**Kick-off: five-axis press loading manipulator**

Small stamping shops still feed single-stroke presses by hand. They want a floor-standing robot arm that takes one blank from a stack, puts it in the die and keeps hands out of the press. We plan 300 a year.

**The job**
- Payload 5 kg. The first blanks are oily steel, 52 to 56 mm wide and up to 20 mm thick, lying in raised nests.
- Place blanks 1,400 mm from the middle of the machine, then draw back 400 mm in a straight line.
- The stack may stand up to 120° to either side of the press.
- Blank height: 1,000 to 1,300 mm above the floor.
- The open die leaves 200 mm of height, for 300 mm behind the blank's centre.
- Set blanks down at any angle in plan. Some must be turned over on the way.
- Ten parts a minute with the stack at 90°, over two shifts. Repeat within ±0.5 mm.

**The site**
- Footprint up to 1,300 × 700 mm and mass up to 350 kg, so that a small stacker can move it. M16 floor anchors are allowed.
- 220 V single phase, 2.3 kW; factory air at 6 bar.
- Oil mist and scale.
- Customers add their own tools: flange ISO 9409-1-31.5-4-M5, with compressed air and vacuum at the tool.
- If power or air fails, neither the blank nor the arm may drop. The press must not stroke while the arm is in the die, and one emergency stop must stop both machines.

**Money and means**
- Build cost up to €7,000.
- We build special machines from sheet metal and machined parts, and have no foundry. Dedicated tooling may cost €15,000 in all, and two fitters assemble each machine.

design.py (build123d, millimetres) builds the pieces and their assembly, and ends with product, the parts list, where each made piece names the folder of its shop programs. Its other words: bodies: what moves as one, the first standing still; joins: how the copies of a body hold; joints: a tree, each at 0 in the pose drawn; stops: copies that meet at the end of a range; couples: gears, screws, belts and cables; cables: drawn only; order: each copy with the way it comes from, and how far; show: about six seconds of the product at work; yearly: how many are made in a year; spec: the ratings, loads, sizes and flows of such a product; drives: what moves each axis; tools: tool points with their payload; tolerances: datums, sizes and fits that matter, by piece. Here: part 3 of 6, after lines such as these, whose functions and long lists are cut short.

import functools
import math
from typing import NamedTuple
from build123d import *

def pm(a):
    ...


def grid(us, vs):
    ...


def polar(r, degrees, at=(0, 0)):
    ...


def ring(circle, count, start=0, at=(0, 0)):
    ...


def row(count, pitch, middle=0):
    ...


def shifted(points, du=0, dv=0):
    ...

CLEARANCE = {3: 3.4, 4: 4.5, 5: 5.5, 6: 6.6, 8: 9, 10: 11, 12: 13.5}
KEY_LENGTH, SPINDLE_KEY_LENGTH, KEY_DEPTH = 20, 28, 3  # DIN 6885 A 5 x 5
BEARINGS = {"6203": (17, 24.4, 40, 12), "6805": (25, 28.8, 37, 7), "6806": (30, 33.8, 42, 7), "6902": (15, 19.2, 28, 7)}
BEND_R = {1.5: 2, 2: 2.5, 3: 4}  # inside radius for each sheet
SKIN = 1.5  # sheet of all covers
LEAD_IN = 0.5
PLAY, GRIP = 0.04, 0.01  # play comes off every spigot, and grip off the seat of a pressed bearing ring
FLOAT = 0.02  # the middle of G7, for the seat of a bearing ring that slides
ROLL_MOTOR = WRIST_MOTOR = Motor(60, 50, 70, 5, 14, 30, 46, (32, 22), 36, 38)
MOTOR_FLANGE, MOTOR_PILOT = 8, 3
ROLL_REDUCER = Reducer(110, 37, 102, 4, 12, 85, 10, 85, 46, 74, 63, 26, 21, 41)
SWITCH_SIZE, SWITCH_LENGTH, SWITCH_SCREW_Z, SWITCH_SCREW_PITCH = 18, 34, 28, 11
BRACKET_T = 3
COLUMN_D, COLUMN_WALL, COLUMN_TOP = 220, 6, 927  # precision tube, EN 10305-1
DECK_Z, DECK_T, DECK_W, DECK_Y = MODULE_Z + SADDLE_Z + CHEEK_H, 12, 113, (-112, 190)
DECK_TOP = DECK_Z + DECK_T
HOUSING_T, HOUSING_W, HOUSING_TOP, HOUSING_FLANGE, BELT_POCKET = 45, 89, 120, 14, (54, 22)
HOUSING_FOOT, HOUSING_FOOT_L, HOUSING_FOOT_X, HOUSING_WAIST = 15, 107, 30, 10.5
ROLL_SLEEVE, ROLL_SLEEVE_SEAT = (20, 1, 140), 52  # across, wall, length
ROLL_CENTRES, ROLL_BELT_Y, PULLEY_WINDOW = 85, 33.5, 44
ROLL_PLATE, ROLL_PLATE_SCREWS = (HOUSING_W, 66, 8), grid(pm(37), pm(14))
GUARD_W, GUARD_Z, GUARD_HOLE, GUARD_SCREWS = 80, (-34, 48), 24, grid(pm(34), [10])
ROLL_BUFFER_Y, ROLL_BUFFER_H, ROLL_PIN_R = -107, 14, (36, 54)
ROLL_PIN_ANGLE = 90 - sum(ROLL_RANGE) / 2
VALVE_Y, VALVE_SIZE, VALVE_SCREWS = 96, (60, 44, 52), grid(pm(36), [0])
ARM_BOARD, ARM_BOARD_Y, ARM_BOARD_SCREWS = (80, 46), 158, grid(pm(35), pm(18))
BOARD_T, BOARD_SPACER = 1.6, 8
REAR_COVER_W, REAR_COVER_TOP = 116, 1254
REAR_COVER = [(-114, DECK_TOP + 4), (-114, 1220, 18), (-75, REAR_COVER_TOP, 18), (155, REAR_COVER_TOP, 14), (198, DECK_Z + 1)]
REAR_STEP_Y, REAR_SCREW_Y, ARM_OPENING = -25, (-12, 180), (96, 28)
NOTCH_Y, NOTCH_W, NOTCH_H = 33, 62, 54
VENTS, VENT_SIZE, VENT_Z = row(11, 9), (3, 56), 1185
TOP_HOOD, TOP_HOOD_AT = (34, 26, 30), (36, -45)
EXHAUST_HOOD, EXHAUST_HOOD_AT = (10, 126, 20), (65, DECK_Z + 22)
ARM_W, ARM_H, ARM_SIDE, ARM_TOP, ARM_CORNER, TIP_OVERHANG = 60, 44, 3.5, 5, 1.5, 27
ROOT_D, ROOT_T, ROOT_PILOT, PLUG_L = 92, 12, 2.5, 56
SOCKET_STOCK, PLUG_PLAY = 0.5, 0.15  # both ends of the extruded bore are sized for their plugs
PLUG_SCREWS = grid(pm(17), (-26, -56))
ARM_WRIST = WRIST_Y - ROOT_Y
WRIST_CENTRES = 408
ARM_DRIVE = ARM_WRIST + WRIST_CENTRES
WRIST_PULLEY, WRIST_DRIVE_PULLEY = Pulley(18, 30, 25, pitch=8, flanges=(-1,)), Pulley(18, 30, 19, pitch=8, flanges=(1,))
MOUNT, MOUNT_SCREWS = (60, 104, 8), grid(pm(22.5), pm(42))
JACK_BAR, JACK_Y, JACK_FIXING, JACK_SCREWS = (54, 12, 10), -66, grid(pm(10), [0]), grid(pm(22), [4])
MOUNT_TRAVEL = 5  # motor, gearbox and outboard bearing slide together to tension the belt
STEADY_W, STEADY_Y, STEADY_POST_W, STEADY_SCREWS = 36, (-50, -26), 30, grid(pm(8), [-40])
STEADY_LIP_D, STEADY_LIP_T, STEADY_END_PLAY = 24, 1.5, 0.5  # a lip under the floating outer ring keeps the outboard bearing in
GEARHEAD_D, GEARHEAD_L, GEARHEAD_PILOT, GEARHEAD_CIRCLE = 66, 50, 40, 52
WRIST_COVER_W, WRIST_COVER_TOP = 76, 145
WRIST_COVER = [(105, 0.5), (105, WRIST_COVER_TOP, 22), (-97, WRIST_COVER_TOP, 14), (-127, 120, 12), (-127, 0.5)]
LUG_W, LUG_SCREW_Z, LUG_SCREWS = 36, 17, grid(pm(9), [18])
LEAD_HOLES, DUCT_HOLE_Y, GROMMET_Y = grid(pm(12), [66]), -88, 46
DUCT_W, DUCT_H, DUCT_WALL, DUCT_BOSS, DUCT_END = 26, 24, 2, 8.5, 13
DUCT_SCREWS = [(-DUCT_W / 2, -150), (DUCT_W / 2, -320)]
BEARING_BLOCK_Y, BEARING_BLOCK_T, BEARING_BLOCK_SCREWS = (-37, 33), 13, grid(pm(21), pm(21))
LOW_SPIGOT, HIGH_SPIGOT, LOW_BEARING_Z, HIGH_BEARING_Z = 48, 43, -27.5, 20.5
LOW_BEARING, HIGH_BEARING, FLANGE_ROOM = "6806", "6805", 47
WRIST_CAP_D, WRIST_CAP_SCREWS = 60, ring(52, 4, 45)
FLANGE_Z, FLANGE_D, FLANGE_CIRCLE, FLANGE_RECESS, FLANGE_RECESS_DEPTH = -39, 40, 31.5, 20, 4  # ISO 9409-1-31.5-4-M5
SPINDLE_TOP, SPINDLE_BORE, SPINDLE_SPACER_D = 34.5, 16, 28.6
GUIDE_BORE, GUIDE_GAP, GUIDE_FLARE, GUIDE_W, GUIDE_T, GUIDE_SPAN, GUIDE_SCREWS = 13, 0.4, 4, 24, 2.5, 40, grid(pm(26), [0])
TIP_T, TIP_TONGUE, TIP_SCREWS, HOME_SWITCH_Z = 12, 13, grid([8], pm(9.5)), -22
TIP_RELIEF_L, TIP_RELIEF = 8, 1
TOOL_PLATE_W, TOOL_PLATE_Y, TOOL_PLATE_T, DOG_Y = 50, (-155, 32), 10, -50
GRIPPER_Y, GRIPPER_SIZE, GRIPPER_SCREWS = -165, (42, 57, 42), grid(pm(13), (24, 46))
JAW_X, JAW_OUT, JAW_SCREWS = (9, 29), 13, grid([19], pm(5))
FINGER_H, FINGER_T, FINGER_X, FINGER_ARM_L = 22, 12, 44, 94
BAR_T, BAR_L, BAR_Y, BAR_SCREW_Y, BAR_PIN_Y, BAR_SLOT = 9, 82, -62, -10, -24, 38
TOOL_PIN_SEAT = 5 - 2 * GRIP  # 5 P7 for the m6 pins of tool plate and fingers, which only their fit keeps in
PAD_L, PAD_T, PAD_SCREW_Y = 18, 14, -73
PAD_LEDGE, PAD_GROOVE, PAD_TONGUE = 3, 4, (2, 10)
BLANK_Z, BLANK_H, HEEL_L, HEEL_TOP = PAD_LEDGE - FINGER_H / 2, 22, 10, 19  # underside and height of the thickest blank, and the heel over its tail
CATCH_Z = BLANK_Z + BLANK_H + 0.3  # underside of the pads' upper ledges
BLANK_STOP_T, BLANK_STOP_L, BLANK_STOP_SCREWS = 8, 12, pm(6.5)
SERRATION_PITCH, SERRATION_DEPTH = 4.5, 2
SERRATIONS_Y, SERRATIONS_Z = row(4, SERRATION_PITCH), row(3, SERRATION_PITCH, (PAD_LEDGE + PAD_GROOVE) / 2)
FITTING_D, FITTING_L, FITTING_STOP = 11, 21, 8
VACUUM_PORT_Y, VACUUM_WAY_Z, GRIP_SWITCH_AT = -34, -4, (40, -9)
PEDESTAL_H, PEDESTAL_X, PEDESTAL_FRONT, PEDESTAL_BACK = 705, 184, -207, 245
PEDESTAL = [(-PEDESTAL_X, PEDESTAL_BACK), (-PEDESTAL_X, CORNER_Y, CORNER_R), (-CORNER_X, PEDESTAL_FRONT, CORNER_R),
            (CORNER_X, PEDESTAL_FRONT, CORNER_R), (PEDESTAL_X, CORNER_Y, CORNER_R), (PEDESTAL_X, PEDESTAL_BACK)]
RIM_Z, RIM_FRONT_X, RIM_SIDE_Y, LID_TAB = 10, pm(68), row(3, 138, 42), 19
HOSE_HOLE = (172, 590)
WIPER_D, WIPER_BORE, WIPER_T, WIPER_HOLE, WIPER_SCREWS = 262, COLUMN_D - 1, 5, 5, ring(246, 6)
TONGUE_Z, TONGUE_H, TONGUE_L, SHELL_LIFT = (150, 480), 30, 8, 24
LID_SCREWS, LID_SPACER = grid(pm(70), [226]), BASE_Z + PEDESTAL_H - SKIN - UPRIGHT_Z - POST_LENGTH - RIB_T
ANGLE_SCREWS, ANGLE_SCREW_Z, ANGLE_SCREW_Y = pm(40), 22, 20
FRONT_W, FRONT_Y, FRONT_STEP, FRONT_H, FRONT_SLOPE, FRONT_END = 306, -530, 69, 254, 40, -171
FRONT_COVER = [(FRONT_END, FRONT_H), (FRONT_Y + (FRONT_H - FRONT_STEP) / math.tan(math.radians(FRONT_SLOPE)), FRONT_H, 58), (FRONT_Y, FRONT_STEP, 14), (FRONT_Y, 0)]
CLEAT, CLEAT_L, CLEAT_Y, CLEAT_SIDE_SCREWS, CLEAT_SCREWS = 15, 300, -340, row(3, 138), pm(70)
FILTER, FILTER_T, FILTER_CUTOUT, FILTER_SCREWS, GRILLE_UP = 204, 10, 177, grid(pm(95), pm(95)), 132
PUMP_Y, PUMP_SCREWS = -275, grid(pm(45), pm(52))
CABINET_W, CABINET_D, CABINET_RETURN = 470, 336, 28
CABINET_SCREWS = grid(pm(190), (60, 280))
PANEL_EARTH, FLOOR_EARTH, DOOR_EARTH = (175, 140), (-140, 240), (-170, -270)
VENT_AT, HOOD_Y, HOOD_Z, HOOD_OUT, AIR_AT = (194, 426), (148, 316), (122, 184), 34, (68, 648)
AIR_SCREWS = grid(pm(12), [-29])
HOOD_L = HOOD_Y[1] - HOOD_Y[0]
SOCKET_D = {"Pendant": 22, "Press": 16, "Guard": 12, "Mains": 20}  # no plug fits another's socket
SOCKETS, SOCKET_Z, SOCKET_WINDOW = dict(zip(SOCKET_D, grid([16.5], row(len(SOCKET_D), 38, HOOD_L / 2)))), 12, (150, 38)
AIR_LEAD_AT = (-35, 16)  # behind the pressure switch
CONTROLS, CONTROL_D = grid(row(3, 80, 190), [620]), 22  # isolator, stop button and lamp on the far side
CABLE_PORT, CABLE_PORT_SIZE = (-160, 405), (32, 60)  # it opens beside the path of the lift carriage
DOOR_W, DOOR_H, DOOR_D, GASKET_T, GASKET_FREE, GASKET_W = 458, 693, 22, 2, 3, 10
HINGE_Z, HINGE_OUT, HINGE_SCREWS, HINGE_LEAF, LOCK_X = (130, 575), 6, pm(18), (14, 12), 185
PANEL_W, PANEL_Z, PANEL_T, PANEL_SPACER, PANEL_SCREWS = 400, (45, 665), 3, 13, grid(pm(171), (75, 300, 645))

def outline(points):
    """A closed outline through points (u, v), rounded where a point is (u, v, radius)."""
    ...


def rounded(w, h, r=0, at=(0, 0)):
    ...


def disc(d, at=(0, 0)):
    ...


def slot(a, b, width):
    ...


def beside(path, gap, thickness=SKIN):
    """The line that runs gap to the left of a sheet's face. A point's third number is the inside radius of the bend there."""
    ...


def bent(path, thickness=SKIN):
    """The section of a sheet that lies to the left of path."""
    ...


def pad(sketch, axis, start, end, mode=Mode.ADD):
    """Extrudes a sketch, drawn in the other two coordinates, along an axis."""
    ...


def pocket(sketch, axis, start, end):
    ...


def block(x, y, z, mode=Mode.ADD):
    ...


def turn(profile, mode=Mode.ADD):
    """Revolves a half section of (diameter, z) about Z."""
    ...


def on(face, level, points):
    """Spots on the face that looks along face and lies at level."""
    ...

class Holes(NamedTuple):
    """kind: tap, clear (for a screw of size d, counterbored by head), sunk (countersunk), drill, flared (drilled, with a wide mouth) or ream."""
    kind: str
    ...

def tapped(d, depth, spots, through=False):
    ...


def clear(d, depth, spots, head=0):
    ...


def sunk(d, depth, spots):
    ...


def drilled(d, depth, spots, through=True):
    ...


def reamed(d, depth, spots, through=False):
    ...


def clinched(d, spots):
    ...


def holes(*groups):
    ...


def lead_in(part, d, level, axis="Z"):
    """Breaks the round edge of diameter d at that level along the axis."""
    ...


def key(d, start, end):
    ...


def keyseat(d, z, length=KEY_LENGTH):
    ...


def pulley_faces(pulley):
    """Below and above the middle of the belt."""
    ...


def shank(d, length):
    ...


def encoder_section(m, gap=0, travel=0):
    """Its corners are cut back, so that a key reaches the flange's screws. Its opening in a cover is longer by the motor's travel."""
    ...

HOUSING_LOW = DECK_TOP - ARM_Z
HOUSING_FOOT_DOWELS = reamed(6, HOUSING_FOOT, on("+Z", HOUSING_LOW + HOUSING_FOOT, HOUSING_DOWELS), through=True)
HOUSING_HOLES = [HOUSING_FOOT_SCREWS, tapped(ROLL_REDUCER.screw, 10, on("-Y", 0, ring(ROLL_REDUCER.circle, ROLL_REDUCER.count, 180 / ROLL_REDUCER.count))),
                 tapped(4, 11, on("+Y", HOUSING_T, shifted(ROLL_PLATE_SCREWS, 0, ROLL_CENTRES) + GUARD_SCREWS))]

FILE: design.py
def make_roll_housing():
    """The reducer lies on y = 0, about Y; its belt runs in the pocket behind. Two long feet take the arm's moment, and two dowels through them its swing."""
    x, wide, foot, waist = HOUSING_W / 2, ROLL_REDUCER.flange / 2, HOUSING_LOW + HOUSING_FOOT, HOUSING_WAIST
    side = [(wide, HOUSING_LOW), (wide, foot), (x - waist, foot, waist), (x - waist, foot + 2 * waist, waist), (x, foot + 2 * waist), (x, HOUSING_TOP, 14)]
    with BuildPart() as p:
        pad(outline([(wide, HOUSING_LOW), (wide, HOUSING_TOP, 14), (-wide, HOUSING_TOP, 14), (-wide, HOUSING_LOW)]), "Y", 0, HOUSING_FLANGE)
        pad(outline(side + [(-u, *rest) for u, *rest in side[::-1]]), "Y", HOUSING_FLANGE, HOUSING_T)
        for span in ((-wide, -HOUSING_FOOT_X), (HOUSING_FOOT_X, wide)):
            block(span, (HOUSING_T, HOUSING_FOOT_L), (HOUSING_LOW, foot))
        pocket(disc(ROLL_REDUCER.pilot), "Y", 0, ROLL_REDUCER.pilot_length + 1)
        lead_in(p, ROLL_REDUCER.pilot, 0, "Y")
        pocket(slot((0, 0), (0, ROLL_CENTRES), BELT_POCKET[0]), "Y", HOUSING_T - BELT_POCKET[1], HOUSING_T)
        pocket([disc(PULLEY_WINDOW + 4), disc(PULLEY_WINDOW, (0, ROLL_CENTRES))], "Y", 0, HOUSING_T)
        holes(HOUSING_FOOT_DOWELS, *HOUSING_HOLES)
    return p.part


ROLL_PLATE_HOLES = [tapped(ROLL_MOTOR.screw, ROLL_PLATE[2], on("+Z", 0, ring(ROLL_MOTOR.circle, 4, 45)), through=True)]


def make_roll_motor_plate():
    """The slots let the belt be tensioned."""
    with BuildPart() as p:
        with BuildSketch():
            RectangleRounded(*ROLL_PLATE[:2], 6)
            Circle(ROLL_MOTOR.pilot / 2, mode=Mode.SUBTRACT)
            with Locations(*ROLL_PLATE_SCREWS):
                SlotCenterToCenter(5, CLEARANCE[4], rotation=90, mode=Mode.SUBTRACT)
        extrude(amount=-ROLL_PLATE[2])
        holes(*ROLL_PLATE_HOLES)
    return p.part


GUARD_FIXING, GUARD_GROMMET = clear(4, SKIN, on("+Y", SKIN, GUARD_SCREWS)), drilled(GUARD_HOLE, SKIN, on("+Y", SKIN, [(0, 0)]))


def make_roll_belt_guard():
    """It shuts the belt's pocket below the motor, and keeps fingers and cables off the pulley."""
    with BuildPart() as p:
        pad(rounded(GUARD_W, GUARD_Z[1] - GUARD_Z[0], 6, (0, sum(GUARD_Z) / 2)), "Y", 0, SKIN)
        holes(GUARD_FIXING, GUARD_GROMMET)
    return p.part


VALVE_SCREW_HOLES = clear(4, 6, on("+Z", 6, VALVE_SCREWS))


def make_valve_block():
    """Two solenoid valves and a vacuum switch on a manifold; the ports look to -y, the plugs to +y."""
    w, depth, h = VALVE_SIZE
    with BuildPart() as p:
        block(pm(w / 2 + 12), pm(10), (0, 6))
        block(pm(w / 2), pm(depth / 2), (0, h / 2))
        for x in pm(w / 4):
            block((x - 10, x + 10), pm(depth / 2), (h / 2, h))
        holes(VALVE_SCREW_HOLES)
    return p.part


def make_board(size, screws):
    with BuildPart() as p:
        with BuildSketch():
            RectangleRounded(*size, 2)
            with Locations(*screws):
                Circle(1.6, mode=Mode.SUBTRACT)
        extrude(amount=BOARD_T)
    return p.part


def make_arm_board():
    return make_board(ARM_BOARD, ARM_BOARD_SCREWS)


# The rear cover's pieces have their origin on the saddle plate's top
REAR_PATH = [(y, z - DECK_TOP, *r) for y, z, *r in REAR_COVER[::-1]]
REAR_CHEEK_SCREWS = clear(4, SKIN, on("+X", SKIN / 2, grid(REAR_SCREW_Y, [-DECK_T / 2])))


def make_rear_cover_skin():
    front = REAR_COVER[0][0]
    with BuildPart() as p:
        pad(bent(REAR_PATH), "X", *pm(REAR_COVER_W / 2))
        pocket(rounded(ARM_OPENING[0], 2 * (ARM_OPENING[0] / 2 - HOUSING_LOW), ARM_OPENING[1]), "Y", front, front + SKIN)
        pocket([rounded(*VENT_SIZE, VENT_SIZE[0] / 2, (x, VENT_Z - DECK_TOP)) for x in VENTS], "Y", front, front + SKIN)
        pocket(rounded(TOP_HOOD[0] - 14, TOP_HOOD[1] - 12, 3, TOP_HOOD_AT), "Z", REAR_COVER_TOP - DECK_TOP - SKIN, REAR_COVER_TOP - DECK_TOP)
    return p.part


def rear_cheek_outline():
    inside = beside(REAR_PATH, SKIN)
    return outline(inside + [(REAR_STEP_Y - 8, inside[-1][1]), (REAR_STEP_Y, inside[0][1])])


def make_rear_cover_right_cheek():
    with BuildPart() as p:
        pad(rear_cheek_outline(), "X", *pm(SKIN / 2))
        pocket([slot((y - 12, 4), (y + 12, 4), 4) for y in row(3, 36, EXHAUST_HOOD_AT[0])], "X", *pm(SKIN / 2))
        holes(REAR_CHEEK_SCREWS)
    return p.part


def notch(grown=0):
    return rounded(NOTCH_W + 2 * grown, 2 * (NOTCH_H + grown), 10 + grown, (NOTCH_Y, 0))


def make_rear_cover_left_cheek():
    """The cables come in through its notch"""
    with BuildPart() as p:
        pad(rear_cheek_outline(), "X", *pm(SKIN / 2))
        pocket(notch(), "X", *pm(SKIN / 2))
        holes(REAR_CHEEK_SCREWS)
    return p.part


def make_notch_trim():
    with BuildPart() as p:
        pad(notch(5), "X", *pm(SKIN / 2 + 1.2))
        pocket(Face(notch(5).wire(), [notch().wire()]), "X", *pm(SKIN / 2 - 0.1))
        pocket(notch(-1.5), "X", *pm(SKIN / 2 + 1.2))
        block(pm(SKIN / 2 + 1.2), (NOTCH_Y - NOTCH_W, NOTCH_Y + NOTCH_W), (-2 * NOTCH_H, 1), Mode.SUBTRACT)
    return p.part


def make_top_hood():
    """It shelters the outlet for warm air, and is open to the rear."""
    w, depth, h = TOP_HOOD
    corner = BEND_R[SKIN] + SKIN
    with BuildPart() as p:
        pad(bent([(w / 2, 0), (w / 2, h), (-w / 2, h), (-w / 2, 0)]), "Y", corner - depth / 2, depth / 2)
        pad(bent([(0, h), (-depth / 2, h), (-depth / 2, 0)]), "X", *pm(w / 2 - corner))
    return p.part


def make_exhaust_hood():
    out, length, h = EXHAUST_HOOD
    with BuildPart() as p:
        pad(bent([(out, -h), (out, 0), (0, 0)]), "Y", *pm(length / 2))
    return p.part


# ================================================================ arm and wrist
ARM_INSIDE = (ARM_W - 2 * ARM_SIDE, ARM_H - 2 * ARM_TOP)
ARM_SOCKET = tuple(size + 2 * SOCKET_STOCK for size in ARM_INSIDE)
PLUG_W, PLUG_H = (size - PLUG_PLAY for size in ARM_SOCKET)
PLUG = rounded(PLUG_W, PLUG_H, 3)
ROOT_SCREWS = clear(ROLL_REDUCER.screw, ROOT_T, on("-Y", -ROOT_T, ring(ROLL_REDUCER.output_circle, 8)), head=4.5)
# The stop pin stands on a flat bottom, in a hole reamed under size
ROOT_PIN_HOLES = reamed(6 - 3 * GRIP, ROOT_D / 2 - ROLL_PIN_R[0], [Plane((x, -4.5, z), z_dir=(x, 0, z)) for x, z in [polar(ROOT_D / 2, ROLL_PIN_ANGLE)]], through=True)
ROOT_HOLES = [ROOT_SCREWS, ROOT_PIN_HOLES] + [tapped(5, 9, on(face, z, PLUG_SCREWS)) for face, z in zip(("-Z", "+Z"), pm(PLUG_H / 2))]
ROOT_BORE_HOLE = drilled(ROLL_SLEEVE[0] + 0.1, ROOT_T + PLUG_L, on("-Y", -ROOT_T - PLUG_L, [(0, 0)]))


def make_root_flange():
    """It lies on the roll reducer with y = 0, and its plug carries the arm tube."""
    with BuildPart() as p:
        pad(disc(ROOT_D), "Y", -ROOT_T, ROOT_PILOT)
        pad(PLUG, "Y", -ROOT_T - PLUG_L, -ROOT_T)
        chamfer(p.edges().group_by(Axis.Y)[0], LEAD_IN)
        pocket(disc(ROLL_REDUCER.output + PLAY), "Y", 0, ROOT_PILOT)
        lead_in(p, ROLL_REDUCER.output + PLAY, ROOT_PILOT, "Y")
        holes(ROOT_BORE_HOLE, *ROOT_HOLES)
    return p.part


def make_roll_cable_sleeve():
    d, wall, length = ROLL_SLEEVE
    with BuildPart() as p:
        with BuildSketch():
            Circle(d / 2)
            Circle(d / 2 - wall, mode=Mode.SUBTRACT)
        extrude(amount=-length)
    return p.part


ARM_Y = (ARM_WRIST - TIP_OVERHANG, -ROOT_T)
ARM_SOCKETS = [(ARM_Y[0], ARM_Y[0] + TIP_TONGUE + 1), (ARM_Y[1] - PLUG_L - 2, ARM_Y[1])]
LUG_Y = (ARM_DRIVE + WRIST_COVER[-1][0] + SKIN, ARM_DRIVE + WRIST_COVER[0][0] - SKIN)
ARM_PLUG_SCREWS = [sunk(5, ARM_TOP - SOCKET_STOCK, on(face, z, PLUG_SCREWS)) for face, z in zip(("-Z", "+Z"), pm(ARM_H / 2))]
ARM_TIP_SCREWS = [clear(4, ARM_SIDE - SOCKET_STOCK, on(face, x, shifted(TIP_SCREWS, ARM_Y[0]))) for face, x in zip(("-X", "+X"), pm(ARM_W / 2))]
ARM_DUCT_SCREWS = clear(4, ARM_TOP, on("+Z", ARM_H / 2, shifted(DUCT_SCREWS, 0, ARM_DRIVE)))
ARM_GROMMETS = drilled(18, ARM_TOP, on("+Z", ARM_H / 2, shifted(LEAD_HOLES + [(0, DUCT_HOLE_Y)], 0, ARM_DRIVE) + [(0, ARM_WRIST + GROMMET_Y)]))
ARM_TOP_HOLES = [tapped(5, ARM_TOP, on("+Z", ARM_H / 2, shifted(MOUNT_SCREWS + shifted(JACK_FIXING, 0, JACK_Y), 0, ARM_DRIVE)), through=True),
                 tapped(4, ARM_TOP, on("+Z", ARM_H / 2, shifted(WRIST_CAP_SCREWS, 0, ARM_WRIST) + shifted(LUG_SCREWS, 0, LUG_Y[0]) + [(x, LUG_Y[1] - y) for x, y in LUG_SCREWS]), through=True),
                 ARM_DUCT_SCREWS]
ARM_BLOCK_HOLES = tapped(4, ARM_TOP, on("-Z", -ARM_H / 2, shifted(BEARING_BLOCK_SCREWS, 0, ARM_WRIST)), through=True)


def steady_outline(gap=0, travel=0):
    x, front = STEADY_W / 2 + gap, STEADY_Y[0] - gap - travel / 2
    return outline([(-x, front, 7), (x, front, 7), (x, x + travel / 2, x), (-x, x + travel / 2, x)])


def make_arm_tube():
    with BuildPart() as p:
        pad(rounded(ARM_W, ARM_H, ARM_CORNER), "Y", *ARM_Y)
        pocket(rounded(*ARM_INSIDE, ARM_CORNER), "Y", *ARM_Y)
        for span in ARM_SOCKETS:
            pocket(rounded(*ARM_SOCKET, ARM_CORNER), "Y", *span)
        pocket([disc(HIGH_SPIGOT, (0, ARM_WRIST)), slot(*grid([0], row(2, MOUNT_TRAVEL + 1, ARM_DRIVE)), 49)], "Z", ARM_INSIDE[1] / 2, ARM_H / 2)
        pocket(Pos(0, ARM_DRIVE) * steady_outline(0.5, MOUNT_TRAVEL), "Z", *pm(ARM_H / 2))
        pocket(disc(LOW_SPIGOT, (0, ARM_WRIST)), "Z", -ARM_H / 2, -ARM_INSIDE[1] / 2)
        holes(*ARM_PLUG_SCREWS, *ARM_TIP_SCREWS, *ARM_TOP_HOLES, ARM_GROMMETS, ARM_BLOCK_HOLES)
    return p.part


def make_arm_duct():
    """It hangs under the arm's top wall, between the belt's runs, and shuts in the tool's tubes and leads from grommet to grommet."""
    ends = (GROMMET_Y - WRIST_CENTRES - DUCT_END, DUCT_HOLE_Y + DUCT_END)
    length, middle = ends[1] - ends[0], (0, sum(ends) / 2)
    with BuildPart() as p:
        pad(rounded(DUCT_W, length, 6, middle), "Z", -DUCT_H, 0)
        pocket(rounded(DUCT_W - 2 * DUCT_WALL, length - 2 * DUCT_WALL, 4, middle), "Z", DUCT_WALL - DUCT_H, 0)
        pad([disc(DUCT_BOSS, at) for at in DUCT_SCREWS], "Z", -DUCT_H, 0)
        pocket([disc(3.3, at) for at in DUCT_SCREWS], "Z", -14, 0)
    return p.part


MOUNT_GEARBOX_SCREWS = sunk(5, MOUNT[2], on("-Z", 0, ring(GEARHEAD_CIRCLE, 4, 45)))
MOUNT_STEADY_SCREWS = clear(6, MOUNT[2], on("+Z", MOUNT[2], STEADY_SCREWS))


def make_wrist_mount():
    """The slots let the belt be tensioned."""
    with BuildPart() as p:
        with BuildSketch():
            RectangleRounded(*MOUNT[:2], 4)
            Circle(GEARHEAD_PILOT / 2, mode=Mode.SUBTRACT)
            with Locations(*MOUNT_SCREWS):
                SlotCenterToCenter(MOUNT_TRAVEL, CLEARANCE[5], rotation=90, mode=Mode.SUBTRACT)
        extrude(amount=MOUNT[2])
        lead_in(p, GEARHEAD_PILOT, MOUNT[2])
        holes(MOUNT_GEARBOX_SCREWS, MOUNT_STEADY_SCREWS)
    return p.part


STEADY_JOURNAL, STEADY_BORE, STEADY_T = BEARINGS["6902"][0], BEARINGS["6902"][2] + FLOAT, BEARINGS["6902"][3]
STEADY_DROP = ARM_H / 2 - pulley_faces(WRIST_DRIVE_PULLEY)[0] + 1

STEADY_FLOOR = STEADY_DROP + STEADY_T + STEADY_END_PLAY
STEADY_HOLES = tapped(6, 14, on("+Z", 0, STEADY_SCREWS))


def make_outboard_bracket():
    """It hangs under the wrist mount with z = 0, between the belt's runs, and steadies the gearbox's shaft below the pulley; its foot shuts the window in the arm's floor.
    The bearing centres it before its screws are tightened, and takes about 800 N of the belt's 1900, which leaves 30 N m on the gearbox's ring"""
    low = -STEADY_FLOOR - STEADY_LIP_T
    with BuildPart() as p:
        pad(steady_outline(), "Z", low, -STEADY_DROP)
        pad(rounded(STEADY_POST_W, STEADY_Y[1] - STEADY_Y[0], 5, (0, sum(STEADY_Y) / 2)), "Z", -STEADY_DROP, 0)
        pocket(disc(STEADY_BORE), "Z", -STEADY_FLOOR, -STEADY_DROP)
        pocket(disc(STEADY_LIP_D), "Z", low, -STEADY_FLOOR)
        lead_in(p, STEADY_BORE, -STEADY_DROP)
        holes(STEADY_HOLES)
    return p.part


JACK_BAR_SCREWS = clear(5, JACK_BAR[2], on("+Z", JACK_BAR[2], JACK_FIXING))
JACK_THREADS = tapped(4, JACK_BAR[1], on("-Y", -JACK_BAR[1] / 2, JACK_SCREWS), through=True)


def make_jack_bar():
    """Its two screws push the wrist mount back, to tension the belt."""
    with BuildPart() as p:
        Box(*JACK_BAR, align=(Align.CENTER, Align.CENTER, Align.MIN))
        holes(JACK_BAR_SCREWS, JACK_THREADS)
    return p.part


GEARHEAD_FACE_HOLES = tapped(5, 10, on("-Z", 0, ring(GEARHEAD_CIRCLE, 4, 45)))
GEARHEAD_MOTOR_HOLES = tapped(5, 10, on("+Z", GEARHEAD_L, ring(WRIST_MOTOR.circle, 4, 45)))


def make_wrist_gearbox():
    shaft = WRIST_DRIVE_PULLEY.bore + 0.1
    with BuildPart() as p:
        pad(disc(GEARHEAD_PILOT - PLAY), "Z", -MOTOR_PILOT, 0)
        pad(disc(GEARHEAD_D), "Z", 0, GEARHEAD_L - 14)
        pad(rounded(WRIST_MOTOR.frame, WRIST_MOTOR.frame, 5), "Z", GEARHEAD_L - 14, GEARHEAD_L)
        turn([(0, -MOTOR_PILOT), (shaft, -MOTOR_PILOT), (shaft, 1.9), (44.2, 1.9), (44.2, 17.6), (24.1, 17.6), (24.1, GEARHEAD_L - 4), (WRIST_MOTOR.pilot, GEARHEAD_L - 4),
              (WRIST_MOTOR.pilot, GEARHEAD_L), (0, GEARHEAD_L)], Mode.SUBTRACT)
        holes(GEARHEAD_FACE_HOLES, GEARHEAD_MOTOR_HOLES)
    return p.part


def make_wrist_gearbox_output():
    """The pulley stands between its crossed roller ring and the journal of the outboard bearing."""
    shaft, shoulder = WRIST_DRIVE_PULLEY.bore, MOUNT[2] + STEADY_DROP
    with BuildPart() as p:
        turn([*shank(STEADY_JOURNAL, shoulder + STEADY_T), (STEADY_JOURNAL, -shoulder), (shaft, -shoulder), (shaft, 2), (44, 2), (44, 17.5), (0, 17.5)])
        key(shaft, -43, -16)
    return p.part


BEARING_BLOCK_HOLES = clear(4, BEARING_BLOCK_T, on("-Z", -BEARING_BLOCK_T, BEARING_BLOCK_SCREWS), head=5)
LOW_SEAT = LOW_BEARING_Z + ARM_H / 2


def make_wrist_bearing_block():
    """It lies under the arm with z = 0."""
    (front, back), x, bearing, spigot = BEARING_BLOCK_Y, ARM_W / 2, BEARINGS[LOW_BEARING], LOW_SPIGOT - 3 * PLAY
    with BuildPart() as p:
        pad(outline([(10 - x, front), (x - 10, front), (x, front + 10), (x, back, 2), (-x, back, 2), (-x, front + 10)]), "Z", -BEARING_BLOCK_T, 0)
        pad(disc(spigot), "Z", 0, 4)
        pocket(disc(FLANGE_ROOM), "Z", -BEARING_BLOCK_T, LOW_SEAT)
        pocket(disc(bearing[2] - GRIP), "Z", LOW_SEAT, LOW_SEAT + bearing[3])
        pocket(disc(bearing[2] - 4), "Z", 0, 4)
        lead_in(p, spigot, 4)
        lead_in(p, bearing[2] - GRIP, LOW_SEAT)
        holes(BEARING_BLOCK_HOLES)
    return p.part


WRIST_CAP_T = HIGH_BEARING_Z + BEARINGS[HIGH_BEARING][3] - ARM_H / 2
WRIST_CAP_HOLES = clear(4, WRIST_CAP_T, on("+Z", WRIST_CAP_T, WRIST_CAP_SCREWS))
WRIST_CAP_THREADS = tapped(3, WRIST_CAP_T, on("+Z", WRIST_CAP_T, GUIDE_SCREWS), through=True)


def make_wrist_cap():
    bore, seat, spigot = BEARINGS[HIGH_BEARING][2] - GRIP, HIGH_BEARING_Z - ARM_H / 2, HIGH_SPIGOT - PLAY
    with BuildPart() as p:
        turn([(bore - 4, seat - 2.5), (spigot, seat - 2.5), (spigot, 0), (WRIST_CAP_D, 0), (WRIST_CAP_D, WRIST_CAP_T), (bore, WRIST_CAP_T), (bore, seat), (bore - 4, seat)])
        lead_in(p, spigot, seat - 2.5)
        lead_in(p, bore, WRIST_CAP_T)
        holes(WRIST_CAP_HOLES, WRIST_CAP_THREADS)
    return p.part


GUIDE_FOOT, GUIDE_TOP = ARM_H / 2 + WRIST_CAP_T, SPINDLE_TOP + 1 + GUIDE_T
GUIDE_FIXING = clear(3, GUIDE_T, on("+Z", GUIDE_FOOT + GUIDE_T, GUIDE_SCREWS))


def make_hose_guide():
    """It bridges the locknut and lines the spindle without turning, so the tool's lines enter by a rounded mouth that stands still; z = 0 lies on the roll axis"""
    x, r, outer, low, under = GUIDE_SPAN / 2, GUIDE_BORE / 2, SPINDLE_BORE - 2 * GUIDE_GAP, FLANGE_Z + FLANGE_RECESS_DEPTH, GUIDE_TOP - GUIDE_T
    side = [(x, under), (x, GUIDE_FOOT), (ARM_W / 2, GUIDE_FOOT), (ARM_W / 2, GUIDE_FOOT + GUIDE_T), (x + GUIDE_T, GUIDE_FOOT + GUIDE_T), (x + GUIDE_T, GUIDE_TOP, GUIDE_T)]
    with BuildPart() as p:
        pad(outline(side + [(-u, *rest) for u, *rest in side[::-1]]), "Y", *pm(GUIDE_W / 2))
        pad(disc(outer), "Z", low, under)
        revolve(Plane.XZ * outline([(0, low), (r, low), (r, GUIDE_TOP, GUIDE_FLARE), (r + GUIDE_FLARE, GUIDE_TOP), (0, GUIDE_TOP + 1)]), Axis.Z, mode=Mode.SUBTRACT)
        holes(GUIDE_FIXING)
    return p.part


PULLEY_LOW, PULLEY_HIGH = pulley_faces(WRIST_PULLEY)
FLANGE_PIN = [(0, FLANGE_CIRCLE / 2)]
SPINDLE_HOLES = [tapped(5, 7.5, on("-Z", FLANGE_Z, ring(FLANGE_CIRCLE, 4, 45))), reamed(5, 6, on("-Z", FLANGE_Z, FLANGE_PIN))]
SPINDLE_THREAD = (HIGH_BEARING_Z + BEARINGS[HIGH_BEARING][3], SPINDLE_TOP)
SPINDLE_PITCH = 1.5  # M25 x 1.5, for a KM5 locknut


def make_wrist_spindle():
    """Hollow for the tool's air; z = 0 lies on the roll axis."""
    low, high, d = BEARINGS[LOW_BEARING][0], BEARINGS[HIGH_BEARING][0], WRIST_PULLEY.bore
    with BuildPart() as p:
        turn([(FLANGE_RECESS, FLANGE_Z), (FLANGE_D, FLANGE_Z), (FLANGE_D, LOW_BEARING_Z - 0.5), (low + 3, LOW_BEARING_Z - 0.5), (low + 3, LOW_BEARING_Z), (low, LOW_BEARING_Z),
              (low, PULLEY_LOW), (high, PULLEY_LOW), (high, SPINDLE_TOP), (SPINDLE_BORE, SPINDLE_TOP), (SPINDLE_BORE, FLANGE_Z + FLANGE_RECESS_DEPTH), (FLANGE_RECESS, FLANGE_Z + FLANGE_RECESS_DEPTH)])
        for edge in ((FLANGE_RECESS, FLANGE_Z), (FLANGE_D, FLANGE_Z), (low, PULLEY_LOW), (high, SPINDLE_TOP), (SPINDLE_BORE, SPINDLE_TOP)):
            lead_in(p, *edge)
        keyseat(d, 0, SPINDLE_KEY_LENGTH)
        holes(*SPINDLE_HOLES)
    return p.part


def make_parallel_key(length):
    with BuildPart() as p:
        pad(rounded(5, length, 2.5), "X", 0, 5)
    return p.part


def make_spindle_spacer():
    """Through it the locknut clamps the pulley on the spindle's shoulder. It is faced to suit, so that the bearings have no end play."""
    bore, h = WRIST_PULLEY.bore + 0.2, HIGH_BEARING_Z - PULLEY_HIGH
    with BuildPart() as p:
        turn([(bore, 0), (SPINDLE_SPACER_D, 0), (SPINDLE_SPACER_D, h), (bore, h)])
    return p.part


HOME_SWITCH_Y = -TIP_T - SWITCH_SIZE / 2
TIP_HOLES = [tapped(3, 8, on("+X", -SWITCH_SIZE / 2, [(HOME_SWITCH_Y + y, HOME_SWITCH_Z + SWITCH_SCREW_Z) for y in pm(SWITCH_SCREW_PITCH / 2)]))]
TIP_HOLES += [tapped(4, 13, on(face, x, TIP_SCREWS), through=True) for face, x in zip(("-X", "+X"), pm(PLUG_W / 2))]


def make_tip_block():
    """It closes the arm's end at y = 0 and carries the home switch; its tongue is hollowed for the belt, and relieved under the cap's screws."""
    with BuildPart() as p:
        pad(rounded(ARM_W, ARM_H, ARM_CORNER), "Y", -TIP_T - SWITCH_SIZE, 0)
        block((-SWITCH_SIZE / 2, ARM_W / 2), (-TIP_T - SWITCH_SIZE, -TIP_T), pm(ARM_H / 2), Mode.SUBTRACT)
        pad(PLUG, "Y", 0, TIP_TONGUE)
        chamfer(p.edges().group_by(Axis.Y)[-1], LEAD_IN)
        pocket(disc(2 * TIP_OVERHANG - 2, (0, TIP_OVERHANG)), "Z", *pm(ARM_H / 2))
        block(pm(PLUG_W / 2), (TIP_TONGUE - TIP_RELIEF_L, TIP_TONGUE), (PLUG_H / 2 - TIP_RELIEF, PLUG_H / 2), Mode.SUBTRACT)
        holes(*TIP_HOLES)
    return p.part


WRIST_COVER_SCREWS = [clear(4, SKIN, on(face, point[0], [(0, LUG_SCREW_Z)])) for face, point in (("-Y", WRIST_COVER[-1]), ("+Y", WRIST_COVER[0]))]


def make_wrist_cover_skin():
    with BuildPart() as p:
        pad(bent(WRIST_COVER), "X", *pm(WRIST_COVER_W / 2))
        pocket(encoder_section(WRIST_MOTOR, 1.5, MOUNT_TRAVEL), "Z", WRIST_COVER_TOP - SKIN, WRIST_COVER_TOP)
        holes(*WRIST_COVER_SCREWS)
    return p.part


def make_wrist_cover_cheek():
    with BuildPart() as p:
        pad(outline(beside(WRIST_COVER, SKIN)), "X", *pm(SKIN / 2))
    return p.part


LUG_FOOT = clear(4, BRACKET_T, on("+Z", BRACKET_T, LUG_SCREWS))
LUG_THREAD = tapped(4, BRACKET_T, on("-Y", 0, [(0, LUG_SCREW_Z)]), through=True)


def make_cover_lug():
    with BuildPart() as p:
        pad(bent([(0, 26), (0, 0), (26, 0)], BRACKET_T), "X", *pm(LUG_W / 2))
        holes(LUG_FOOT, LUG_THREAD)
    return p.part


# ================================================================ tool
TOOL_FLANGE_SCREWS = clear(5, TOOL_PLATE_T, on("-Z", -TOOL_PLATE_T, ring(FLANGE_CIRCLE, 4, 45)))
TOOL_GRIPPER_SCREWS = sunk(5, TOOL_PLATE_T, on("+Z", 0, shifted(GRIPPER_SCREWS, 0, GRIPPER_Y)))
# The vacuum comes in from below and leaves by the far side, to the cups of a suction tool; with the gripper a plug shuts it
VACUUM_PORT = tapped(5, 5, on("-Z", -TOOL_PLATE_T, [(0, VACUUM_PORT_Y)]))
VACUUM_OUTLET = tapped(5, 6, on("-X", -TOOL_PLATE_W / 2, [(VACUUM_PORT_Y, VACUUM_WAY_Z)]))
VACUUM_WAY = drilled(3, TOOL_PLATE_W / 2, VACUUM_OUTLET.spots, through=False)
TOOL_PLATE_HOLES = [TOOL_FLANGE_SCREWS, TOOL_GRIPPER_SCREWS, reamed(TOOL_PIN_SEAT, TOOL_PLATE_T, on("+Z", 0, FLANGE_PIN), through=True),
                    tapped(5, TOOL_PLATE_T, on("+Z", 0, [(0, DOG_Y)]), through=True)]
TOOL_HOSE_HOLE = Holes("flared", GUIDE_BORE + 1, TOOL_PLATE_T + 3, on("-Z", -TOOL_PLATE_T, [(0, 0)]))


def make_tool_plate():
    with BuildPart() as p:
        with BuildSketch(), Locations((0, sum(TOOL_PLATE_Y) / 2)):
            RectangleRounded(TOOL_PLATE_W, TOOL_PLATE_Y[1] - TOOL_PLATE_Y[0], 3)
        extrude(amount=-TOOL_PLATE_T)
        pad(disc(FLANGE_RECESS - PLAY), "Z", 0, 3)
        lead_in(p, FLANGE_RECESS - PLAY, 3)
        holes(*TOOL_PLATE_HOLES, TOOL_HOSE_HOLE, VACUUM_PORT, VACUUM_OUTLET, VACUUM_WAY)
    return p.part


GRIPPER_HOLES = tapped(5, 8, on("+Z", GRIPPER_SIZE[2] / 2, GRIPPER_SCREWS))
GRIPPER_BACK, RACK_X, JAW_PINION_D = 103, (-8, 18), 8
GRIPPER_PORTS = tapped(5, 6, on("+Y", GRIPPER_BACK, grid(pm(9), [-6])))
GRIP_SWITCH_HOLE = tapped(3, 6, on("-X", -GRIPPER_SIZE[0] / 2, [GRIP_SWITCH_AT]))


def make_gripper_body():
    """The jaws run along X in its front face, y = 0."""
    w, length, h = GRIPPER_SIZE
    with BuildPart() as p:
        pad(rounded(w, h, 1.5), "Y", 0, length)
        pad(rounded(w - 4, h - 4, 4, (0, 2)), "Y", length, GRIPPER_BACK)
        block(pm(w / 2), (0, 5), pm(6.05), Mode.SUBTRACT)
        block(pm(RACK_X[1]), (4.95, 13.05), pm(9.05), Mode.SUBTRACT)
        pocket(disc(4.05), "Y", 13, 18)
        pocket(disc(6.1), "Y", 17.95, 20.05)
        for x in pm(w / 2):
            pocket([disc(4, (7, z)) for z in pm(14)], "X", x - 1.5, x + 1.5)
            block((x - 1, x + 1), (18, length), pm(1), Mode.SUBTRACT)
        holes(GRIPPER_HOLES, GRIPPER_PORTS, GRIP_SWITCH_HOLE)
    return p.part


JAW_HOLES = tapped(4, 9, on("-Y", -JAW_OUT, JAW_SCREWS))


def make_gripper_jaw():
    with BuildPart() as p:
        block(JAW_X, (-JAW_OUT, -0.05), pm(10))
        block(JAW_X, (-0.05, 4.95), pm(6))
        block((JAW_X[0], RACK_X[1]), (4.95, 6), (JAW_PINION_D / 2 + 0.05, 6))
        block(RACK_X, (5, 13), (JAW_PINION_D / 2 + 0.05, 9))
        holes(JAW_HOLES)
    return p.part


def make_gripper_pinion():
    """It keeps the two jaws in step."""
    with BuildPart() as p:
        pad(disc(JAW_PINION_D), "Y", 6, 13)
        pad(disc(4), "Y", 13, 18)
        pad(disc(6), "Y", 18, 20)
    return p.part


def make_air_fitting():
    """A rotary push-in fitting for 4 mm tube, M5: its collet turns on a ball bearing, so the wrist doesn't wring the tube. It is drawn as one piece"""
    with BuildPart() as p:
        turn([(2.5, -4), (5, -4), (5, 0), (FITTING_D, 0), (FITTING_D, FITTING_L - 3), (8, FITTING_L - 3), (8, FITTING_L), (4.2, FITTING_L), (4.2, FITTING_STOP), (2.5, FITTING_STOP)])
    return p.part


FINGER_JAW_SCREWS = clear(4, FINGER_T, on("-Y", -FINGER_T, JAW_SCREWS))
FINGER_ARM_HOLES = [FINGER_JAW_SCREWS, tapped(5, FINGER_T, on("+X", FINGER_X, [(BAR_Y + BAR_SCREW_Y, 0)]), through=True), reamed(TOOL_PIN_SEAT, 8, on("+X", FINGER_X, [(BAR_Y + BAR_PIN_Y, 0)])),
                    tapped(3, FINGER_T, on("+X", FINGER_X, grid([BLANK_STOP_L / 2 - FINGER_ARM_L], BLANK_STOP_SCREWS)), through=True)]


def make_finger_arm():
    inner = FINGER_X - FINGER_T
    with BuildPart() as p:
        pad(outline([(JAW_X[0], 0), (JAW_X[0], -FINGER_T), (inner, -FINGER_T, 6), (inner, -FINGER_ARM_L), (FINGER_X, -FINGER_ARM_L), (FINGER_X, 0, 2)]), "Z", *pm(FINGER_H / 2))
        holes(*FINGER_ARM_HOLES)
    return p.part


BLANK_STOP_HOLES = sunk(3, BLANK_STOP_T, on("-X", -BLANK_STOP_T, grid([-BLANK_STOP_L / 2], BLANK_STOP_SCREWS)))


def make_blank_stop():
    """It stands inside one finger, and sets how deep a blank lies between the pads. Its heel holds down the tail of a blank that overhangs the pads' ledges."""
    with BuildPart() as p:
        block((-BLANK_STOP_T, 0), (-BLANK_STOP_L, 0), (-FINGER_H / 2, HEEL_TOP))
        block((-BLANK_STOP_T, 0), (0, HEEL_L), (BLANK_Z + BLANK_H + 0.3, HEEL_TOP))
        holes(BLANK_STOP_HOLES)
    return p.part


BAR_PAD_SCREW = clear(5, BAR_T, on("+X", BAR_T, [(PAD_SCREW_Y, 0)]))
BAR_GROOVE = tuple(size + 0.2 for size in PAD_TONGUE)


def make_finger_bar():
    """The slot sets its length to the blank; the groove keeps the pad from turning."""
    with BuildPart() as p:
        block((0, BAR_T), (-BAR_L, 0), pm(FINGER_H / 2))
        pocket(slot((BAR_SCREW_Y, 0), (BAR_SCREW_Y - BAR_SLOT, 0), 5.2), "X", 0, BAR_T)
        pocket(rounded(2 * (PAD_L + 4), BAR_GROOVE[1], 3.5, (-BAR_L, 0)), "X", 0, BAR_GROOVE[0])
        holes(BAR_PAD_SCREW)
    return p.part


PAD_HOLE, PAD_FACE = tapped(5, 7, on("+X", PAD_TONGUE[0], [(0, 0)])), PAD_LEDGE - PAD_T


def make_finger_pad():
    """Hardened, and as thick as the blank asks. The ledge carries a blank's weight. Sheet lies in the square groove above it; on a thick blank the points bite through the press oil.
    The upper ledge catches a blank that is turned over; it is short, to pass the blank stop's heel."""
    def vees(places):
        return [outline([(PAD_FACE, at - SERRATION_DEPTH), (PAD_FACE + SERRATION_DEPTH, at), (PAD_FACE, at + SERRATION_DEPTH)]) for at in places]
    with BuildPart() as p:
        block((PAD_FACE, 0), pm(PAD_L / 2), (-FINGER_H / 2, CATCH_Z + PAD_LEDGE))
        block((-PAD_T, PAD_FACE), pm(PAD_L / 2), (-FINGER_H / 2, BLANK_Z))
        block((-PAD_T, PAD_FACE), pm(PAD_L / 3), (CATCH_Z, CATCH_Z + PAD_LEDGE))
        block((0, PAD_TONGUE[0]), pm(PAD_L / 2), pm(PAD_TONGUE[1] / 2))
        block((PAD_FACE, PAD_FACE + SERRATION_DEPTH), pm(PAD_L / 2), (BLANK_Z, BLANK_Z + PAD_GROOVE), Mode.SUBTRACT)
        block((PAD_FACE, PAD_FACE + SERRATION_DEPTH), pm(PAD_L / 2), (FINGER_H / 2, CATCH_Z), Mode.SUBTRACT)
        pocket(vees(SERRATIONS_Z), "Y", *pm(PAD_L / 2))
        pocket(vees(SERRATIONS_Y), "Z", BLANK_Z + PAD_GROOVE, FINGER_H / 2)
        holes(PAD_HOLE)
    return p.part


# ================================================================ pedestal and front cover
def rim_spots(inset, z):
    return (on("-Y", PEDESTAL_FRONT + inset, grid(RIM_FRONT_X, [z])) + on("-X", inset - PEDESTAL_X, grid(RIM_SIDE_Y, [z])) + on("+X", PEDESTAL_X - inset, grid(RIM_SIDE_Y, [z])))


RIM_SCREWS = clear(5, SKIN, rim_spots(0, PEDESTAL_H - RIM_Z))
SHELL_ANGLE_SCREWS = clear(4, SKIN, on("-Y", PEDESTAL_FRONT, grid(ANGLE_SCREWS, [ANGLE_SCREW_Z])))
HOSE_GROMMET = drilled(12, SKIN, on("+X", PEDESTAL_X, [HOSE_HOLE]))


def make_pedestal_shell():
    """Its tongues stand in slots of the cabinet's wall; lifted over the cleats, it draws off to the front."""
    with BuildPart() as p:
        pad(bent(PEDESTAL), "Z", 0, PEDESTAL_H)
        for x in (-PEDESTAL_X, PEDESTAL_X - SKIN):
            pad([rounded(2 * TONGUE_L, TONGUE_H, 4, (PEDESTAL_BACK, z)) for z in TONGUE_Z], "X", x, x + SKIN)
        pocket(rounded(150, 150, 20, (0, 125)), "Y", PEDESTAL_FRONT, PEDESTAL_FRONT + SKIN)  # cooling air and the pump's lines
        holes(RIM_SCREWS, SHELL_ANGLE_SCREWS, HOSE_GROMMET)
    return p.part


LID_NUTS = clinched(5, rim_spots(SKIN, -RIM_Z))
LID_WIPER_SCREWS = clear(4, SKIN, on("+Z", 0, WIPER_SCREWS))
LID_FIXING = clear(6, SKIN, on("+Z", 0, LID_SCREWS))


def make_pedestal_lid():
    """It stands on the upright, and three tabs hang from it inside the shell."""
    plan = beside(PEDESTAL, SKIN + 0.3)
    back, front, x = PEDESTAL_BACK - SKIN - 2.5, PEDESTAL_FRONT + SKIN, PEDESTAL_X - SKIN
    root, side_y, front_x = BEND_R[SKIN] + SKIN + 1, (RIM_SIDE_Y[0] - 10, RIM_SIDE_Y[-1] + 10), RIM_FRONT_X[1] + 14
    with BuildPart() as p:
        pad(outline([(plan[0][0], back), *plan[1:-1], (plan[-1][0], back)]), "Z", -SKIN, 0)
        pocket([rounded(2 * root, side_y[1] - side_y[0] + 4, 0, (u, sum(side_y) / 2)) for u in pm(x)] + [rounded(2 * front_x + 4, 2 * root, 0, (0, front))], "Z", -SKIN, 0)
        pad([bent([(x, -LID_TAB), (x, 0), (x - 10, 0)]), bent([(10 - x, 0), (-x, 0), (-x, -LID_TAB)])], "Y", *side_y)
        pad(bent([(front + 10, 0), (front, 0), (front, -LID_TAB)]), "X", *pm(front_x))
        pocket(disc(COLUMN_D + 5), "Z", -SKIN, 0)
        holes(LID_NUTS, LID_WIPER_SCREWS, LID_FIXING)
    return p.part


def make_column_wiper():
    with BuildPart() as p:
        pad(disc(WIPER_D), "Z", -WIPER_T, 0)
        pocket([disc(WIPER_BORE)] + [disc(WIPER_HOLE, at) for at in WIPER_SCREWS], "Z", -WIPER_T, 0)
    return p.part


WIPER_NUTS = clinched(4, on("+Z", 0, WIPER_SCREWS))


def make_wiper_ring():
    with BuildPart() as p:
        pad(disc(WIPER_D), "Z", -SKIN, 0)
        pocket(disc(COLUMN_D + 5), "Z", -SKIN, 0)
        holes(WIPER_NUTS)
    return p.part


ANGLE_FOOT = clear(6, BRACKET_T, on("+Z", BRACKET_T, grid(ANGLE_SCREWS, [ANGLE_SCREW_Y])))
ANGLE_THREADS = tapped(4, BRACKET_T, on("-Y", 0, grid(ANGLE_SCREWS, [ANGLE_SCREW_Z])), through=True)


def make_shell_angle():
    with BuildPart() as p:
        pad(bent([(0, 32), (0, 0), (32, 0)], BRACKET_T), "X", *pm(ANGLE_SCREWS[1] + 15))
        holes(ANGLE_FOOT, ANGLE_THREADS)
    return p.part


# The front cover's pieces have their origin at the foot of its front face
FRONT_PATH = [(y - FRONT_Y, *rest) for y, *rest in FRONT_COVER]
GRILLE = Pos(0, 0, FRONT_STEP) * Rot(FRONT_SLOPE, 0, 0) * Pos(0, GRILLE_UP, 0)


def filter_opening(at):
    faces = [rounded(FILTER_CUTOUT, FILTER_CUTOUT, 2)] + [disc(CLEARANCE[4], spot) for spot in FILTER_SCREWS]
    extrude([at * face for face in faces], SKIN, dir=-Plane(at).z_dir, mode=Mode.SUBTRACT)


def make_front_cover_skin():
    with BuildPart() as p:
        pad(bent(FRONT_PATH), "X", *pm(FRONT_W / 2))
        pocket(Pos(0, -FRONT_Y) * outline(beside(PEDESTAL, -0.5)), "Z", FRONT_H - SKIN, FRONT_H)
        filter_opening(GRILLE)
    return p.part


FRONT_CHEEK_SCREWS = clear(5, SKIN, on("+X", SKIN / 2, [(CLEAT_Y - FRONT_Y + y, CLEAT / 2) for y in CLEAT_SIDE_SCREWS]))


def make_front_cover_cheek():
    with BuildPart() as p:
        pad(outline(beside(FRONT_PATH, SKIN) + [(FRONT_END - FRONT_Y, 0)]), "X", *pm(SKIN / 2))
        holes(FRONT_CHEEK_SCREWS)
    return p.part


CLEAT_BASE_SCREWS = clear(6, CLEAT, on("+Z", CLEAT, grid([0], CLEAT_SCREWS)))
CLEAT_HOLES = [CLEAT_BASE_SCREWS, tapped(5, CLEAT, on("+X", CLEAT / 2, grid(CLEAT_SIDE_SCREWS, [CLEAT / 2])), through=True)]


def make_cover_cleat():
    with BuildPart() as p:
        Box(CLEAT, CLEAT_L, CLEAT, align=(Align.CENTER, Align.CENTER, Align.MIN))
        holes(*CLEAT_HOLES)
    return p.part


FILTER_DEPTH, FAN_SIZE, FAN_DEPTH = 20, 120, 38


def make_fan_filter():
    """It lies on the sheet with z = 0; its louvres shed toward -y."""
    window = FILTER - 22
    with BuildPart() as p:
        pad(rounded(FILTER, FILTER, 4), "Z", 0, FILTER_T)
        chamfer(p.edges().group_by(Axis.Z)[-1], 2)
        pad(rounded(FILTER_CUTOUT - 1, FILTER_CUTOUT - 1, 2), "Z", -FILTER_DEPTH, 0)
        block(pm(window / 2), pm(window / 2), (2, FILTER_T), Mode.SUBTRACT)
        block(pm(85), pm(85), (2 - FILTER_DEPTH, 2), Mode.SUBTRACT)
        pocket(disc(FAN_SIZE - 4), "Z", -FILTER_DEPTH, 0)
        pad([outline([(y - 3, FILTER_T), (y - 3, FILTER_T - 2), (y + 2, 3), (y + 4, 3), (y + 1, FILTER_T)]) for y in row(15, 12)], "X", *pm(window / 2))
        pocket([disc(3.3, spot) for spot in FILTER_SCREWS], "Z", 0, FILTER_T - 1.5)
    return p.part


def make_filter_mat():
    with BuildPart() as p:
        block(pm(85), pm(85), (2 - FILTER_DEPTH, 2))
    return p.part


def make_fan():
    """Its rotor is drawn as one with its frame"""
    with BuildPart() as p:
        pad(rounded(FAN_SIZE, FAN_SIZE, 6), "Z", -FAN_DEPTH, 0)
        pocket(disc(FAN_SIZE - 4), "Z", -FAN_DEPTH, 0)
        pad(disc(50), "Z", -FAN_DEPTH, -4)
        pad([rounded(FAN_SIZE, 4), rounded(4, FAN_SIZE)], "Z", -FAN_DEPTH, 3 - FAN_DEPTH)
        with Locations((0, 0, -FAN_DEPTH / 2)), PolarLocations(39, 7):
            Box(32, 28, 1.5, rotation=(35, 0, 0))
    return p.part


PUMP_FOOT_SCREWS = clear(6, 8, on("+Z", 8, PUMP_SCREWS))


def make_vacuum_pump():
    with BuildPart() as p:
        pad(rounded(120, 124, 10), "Z", 0, 8)
        block(pm(30), pm(30), (8, 30))
        pad(disc(88, (0, 60)), "X", *pm(112))
        for x in pm(80):
            pad(disc(70, (x, 0)), "Z", 60, 128)
            pad(rounded(66, 78, 8, (x, 0)), "Z", 128, 150)
        pad(disc(14, (0, 139)), "X", *pm(50))
        holes(PUMP_FOOT_SCREWS)
    return p.part


# ================================================================ cabinet
CABINET_X, CABINET_H = CABINET_W / 2, PEDESTAL_H - SKIN
OPENING_X = CABINET_X - CABINET_RETURN
VENTS_ON = [Pos(x, *VENT_AT) * Rot(0, 0, a) * Rot(90, 0, 0) for x, a in ((CABINET_X, 90), (-CABINET_X, -90))]
AIR_NUTS = clinched(4, on("+X", CABINET_X, shifted(AIR_SCREWS, *AIR_AT)))
AIR_LEAD_HOLE = drilled(8, SKIN, on("+X", CABINET_X, shifted([AIR_LEAD_AT], *AIR_AT)))
HINGE_Y = CABINET_D + GASKET_T / 2
BODY_HINGE_NUTS = clinched(4, on("-X", -CABINET_X, [(HINGE_Y - HINGE_LEAF[0], z + d) for z in HINGE_Z for d in HINGE_SCREWS]))
WALL_NUTS = clinched(5, on("+Y", SKIN, PANEL_SCREWS))
CONTROL_HOLES = drilled(CONTROL_D + 0.3, SKIN, on("-X", -CABINET_X, CONTROLS))


def make_cabinet_body():
    """Its origin lies at the foot of the wall that meets the pedestal."""
    x = CABINET_X
    with BuildPart() as p:
        pad(bent([(-OPENING_X, CABINET_D), (-x, CABINET_D), (-x, 0), (x, 0), (x, CABINET_D), (OPENING_X, CABINET_D)]), "Z", 0, CABINET_H)
        pocket(rounded(CABLE_PORT_SIZE[0] + 4, CABLE_PORT_SIZE[1] + 4, 10, CABLE_PORT), "Y", 0, SKIN)
        pocket([rounded(SKIN + 1, TONGUE_H + SHELL_LIFT + 4, 0, (u, z + SHELL_LIFT / 2)) for u, z in grid(pm(PEDESTAL_X - SKIN / 2), TONGUE_Z)], "Y", 0, SKIN)
        pocket(rounded(*SOCKET_WINDOW, 5, (sum(HOOD_Y) / 2, HOOD_Z[0] + SOCKET_Z + SOCKET_WINDOW[1] / 2 + 4)), "X", x - SKIN, x)
        for at in VENTS_ON:
            filter_opening(at)
        holes(WALL_NUTS, AIR_NUTS, AIR_LEAD_HOLE, BODY_HINGE_NUTS, CONTROL_HOLES)
    return p.part


def cabinet_deck(inset, up):
    """Roof or floor, with a lip that frames the door's opening."""
    back, corner = CABINET_D - inset, BEND_R[SKIN] + SKIN - inset
    lip = [(CABINET_D - 12, 0), (CABINET_D, 0), (CABINET_D, CABINET_RETURN)] if up else [(CABINET_D, SKIN - CABINET_RETURN), (CABINET_D, SKIN), (CABINET_D - 12, SKIN)]
    pad(rounded(CABINET_W - 2 * inset, back - inset, corner, (0, CABINET_D / 2)), "Z", 0, SKIN)
    block(pm(OPENING_X + 1.5), (CABINET_D - 5, CABINET_D), (0, SKIN), Mode.SUBTRACT)
    pad(bent(lip), "X", *pm(OPENING_X - 0.5))


def make_cabinet_roof():
    with BuildPart() as p:
        cabinet_deck(0, up=False)
    return p.part


FLOOR_SCREWS = clear(8, SKIN, on("+Z", SKIN, CABINET_SCREWS))
FLOOR_STUD = drilled(6, SKIN, on("+Z", SKIN, [FLOOR_EARTH]))


def make_cabinet_floor():
    with BuildPart() as p:
        cabinet_deck(SKIN, up=True)
        holes(FLOOR_SCREWS, FLOOR_STUD)
    return p.part


HOOD_PATH = [(HOOD_OUT, 0), (HOOD_OUT, 34, 20), (14, HOOD_Z[1] - HOOD_Z[0], 12), (0, HOOD_Z[1] - HOOD_Z[0])]


def make_socket_hood_skin():
    with BuildPart() as p:
        pad(bent(HOOD_PATH), "Y", 0, HOOD_L)
    return p.part


def make_socket_hood_cheek():
    with BuildPart() as p:
        pad(outline(beside(HOOD_PATH, SKIN) + [(0, 0)]), "Y", *pm(SKIN / 2))
    return p.part


SOCKET_HOLES = {name: drilled(d + 0.3, SKIN, on("-Z", 0, [SOCKETS[name]])) for name, d in SOCKET_D.items()}


def make_socket_plate():
    """It lies up in the hood; the plugs for teach pendant, press, guard and mains go in from below."""
    with BuildPart() as p:
        block((0, HOOD_OUT - SKIN), (SKIN, HOOD_L - SKIN), (0, SKIN))
        holes(*SOCKET_HOLES.values())
    return p.part


DOOR_HINGE_NUTS = clinched(4, on("-X", -DOOR_W / 2, [(HINGE_LEAF[1] - GASKET_T / 2, z + d - PEDESTAL_H / 2) for z in HINGE_Z for d in HINGE_SCREWS]))
DOOR_STUD = drilled(6, SKIN, on("-Y", DOOR_D - SKIN, [DOOR_EARTH]))


def make_cabinet_door():
    """The edges of its tray lie on the gasket with y = 0."""
    x, z, corner = DOOR_W / 2, DOOR_H / 2, BEND_R[SKIN] + SKIN
    with BuildPart() as p:
        pad(bent([(x, 0), (x, DOOR_D), (-x, DOOR_D), (-x, 0)]), "Z", *pm(z - corner))
        pad(bent([(0, -z), (DOOR_D, -z), (DOOR_D, z), (0, z)]), "X", *pm(x - corner))
        holes(DOOR_HINGE_NUTS, DOOR_STUD, drilled(CONTROL_D + 0.3, SKIN, on("+Y", DOOR_D, [(LOCK_X, 0)])))
    return p.part


def make_door_gasket():
    """Drawn free: the door's edge sinks a third into it."""
    with BuildPart() as p:
        pad(rounded(DOOR_W + 4, DOOR_H + 4, 3), "Y", 0, GASKET_FREE)
        pocket(rounded(DOOR_W + 4 - 2 * GASKET_W, DOOR_H + 4 - 2 * GASKET_W, 3), "Y", 0, GASKET_FREE)
    return p.part


def hinge_screws(fixed):
    t = HINGE_OUT if fixed else HINGE_OUT + CABINET_X - DOOR_W / 2
    return sunk(4, t, on("-X", 0, grid([-HINGE_LEAF[0] if fixed else HINGE_LEAF[1]], HINGE_SCREWS)))


def make_hinge_leaf(fixed):
    """The pin stands on Z."""
    screws = hinge_screws(fixed)
    with BuildPart() as p:
        block((0, screws.depth), (-22, -1.5) if fixed else (1.5, 20), pm(28))
        pocket(disc(11), "Z", *pm(28))
        for z in ((-28, -10.1), (10.1, 28)) if fixed else (pm(10),):
            pad(disc(10), "Z", *z)
            block((0, 4), (-8, 0) if fixed else (0, 8), z)
        pad(disc(5 if fixed else 5.1), "Z", *pm(11), Mode.ADD if fixed else Mode.SUBTRACT)
        holes(screws)
    return p.part


def make_panel_device(neck, head, head_h, length, bore=0, knob=None):
    """A lock, socket, switch or lamp: its head lies on the sheet with z = 0, and a nut holds its neck. Knobs and buttons are drawn fixed"""
    with BuildPart() as p:
        turn([(0, -length), (neck, -length), (neck, 0), (head, 0), (head, head_h - 1), (head - 2, head_h), (0, head_h)])
        if bore:
            pocket(disc(bore), "Z", -length if bore < neck - 8 else 1, head_h)
        if knob:
            pad(knob, "Z", head_h, head_h + 14)
    return p.part


LOCK_NECK = DOOR_D + GASKET_T + SKIN
LOCK_CAM_T = 3
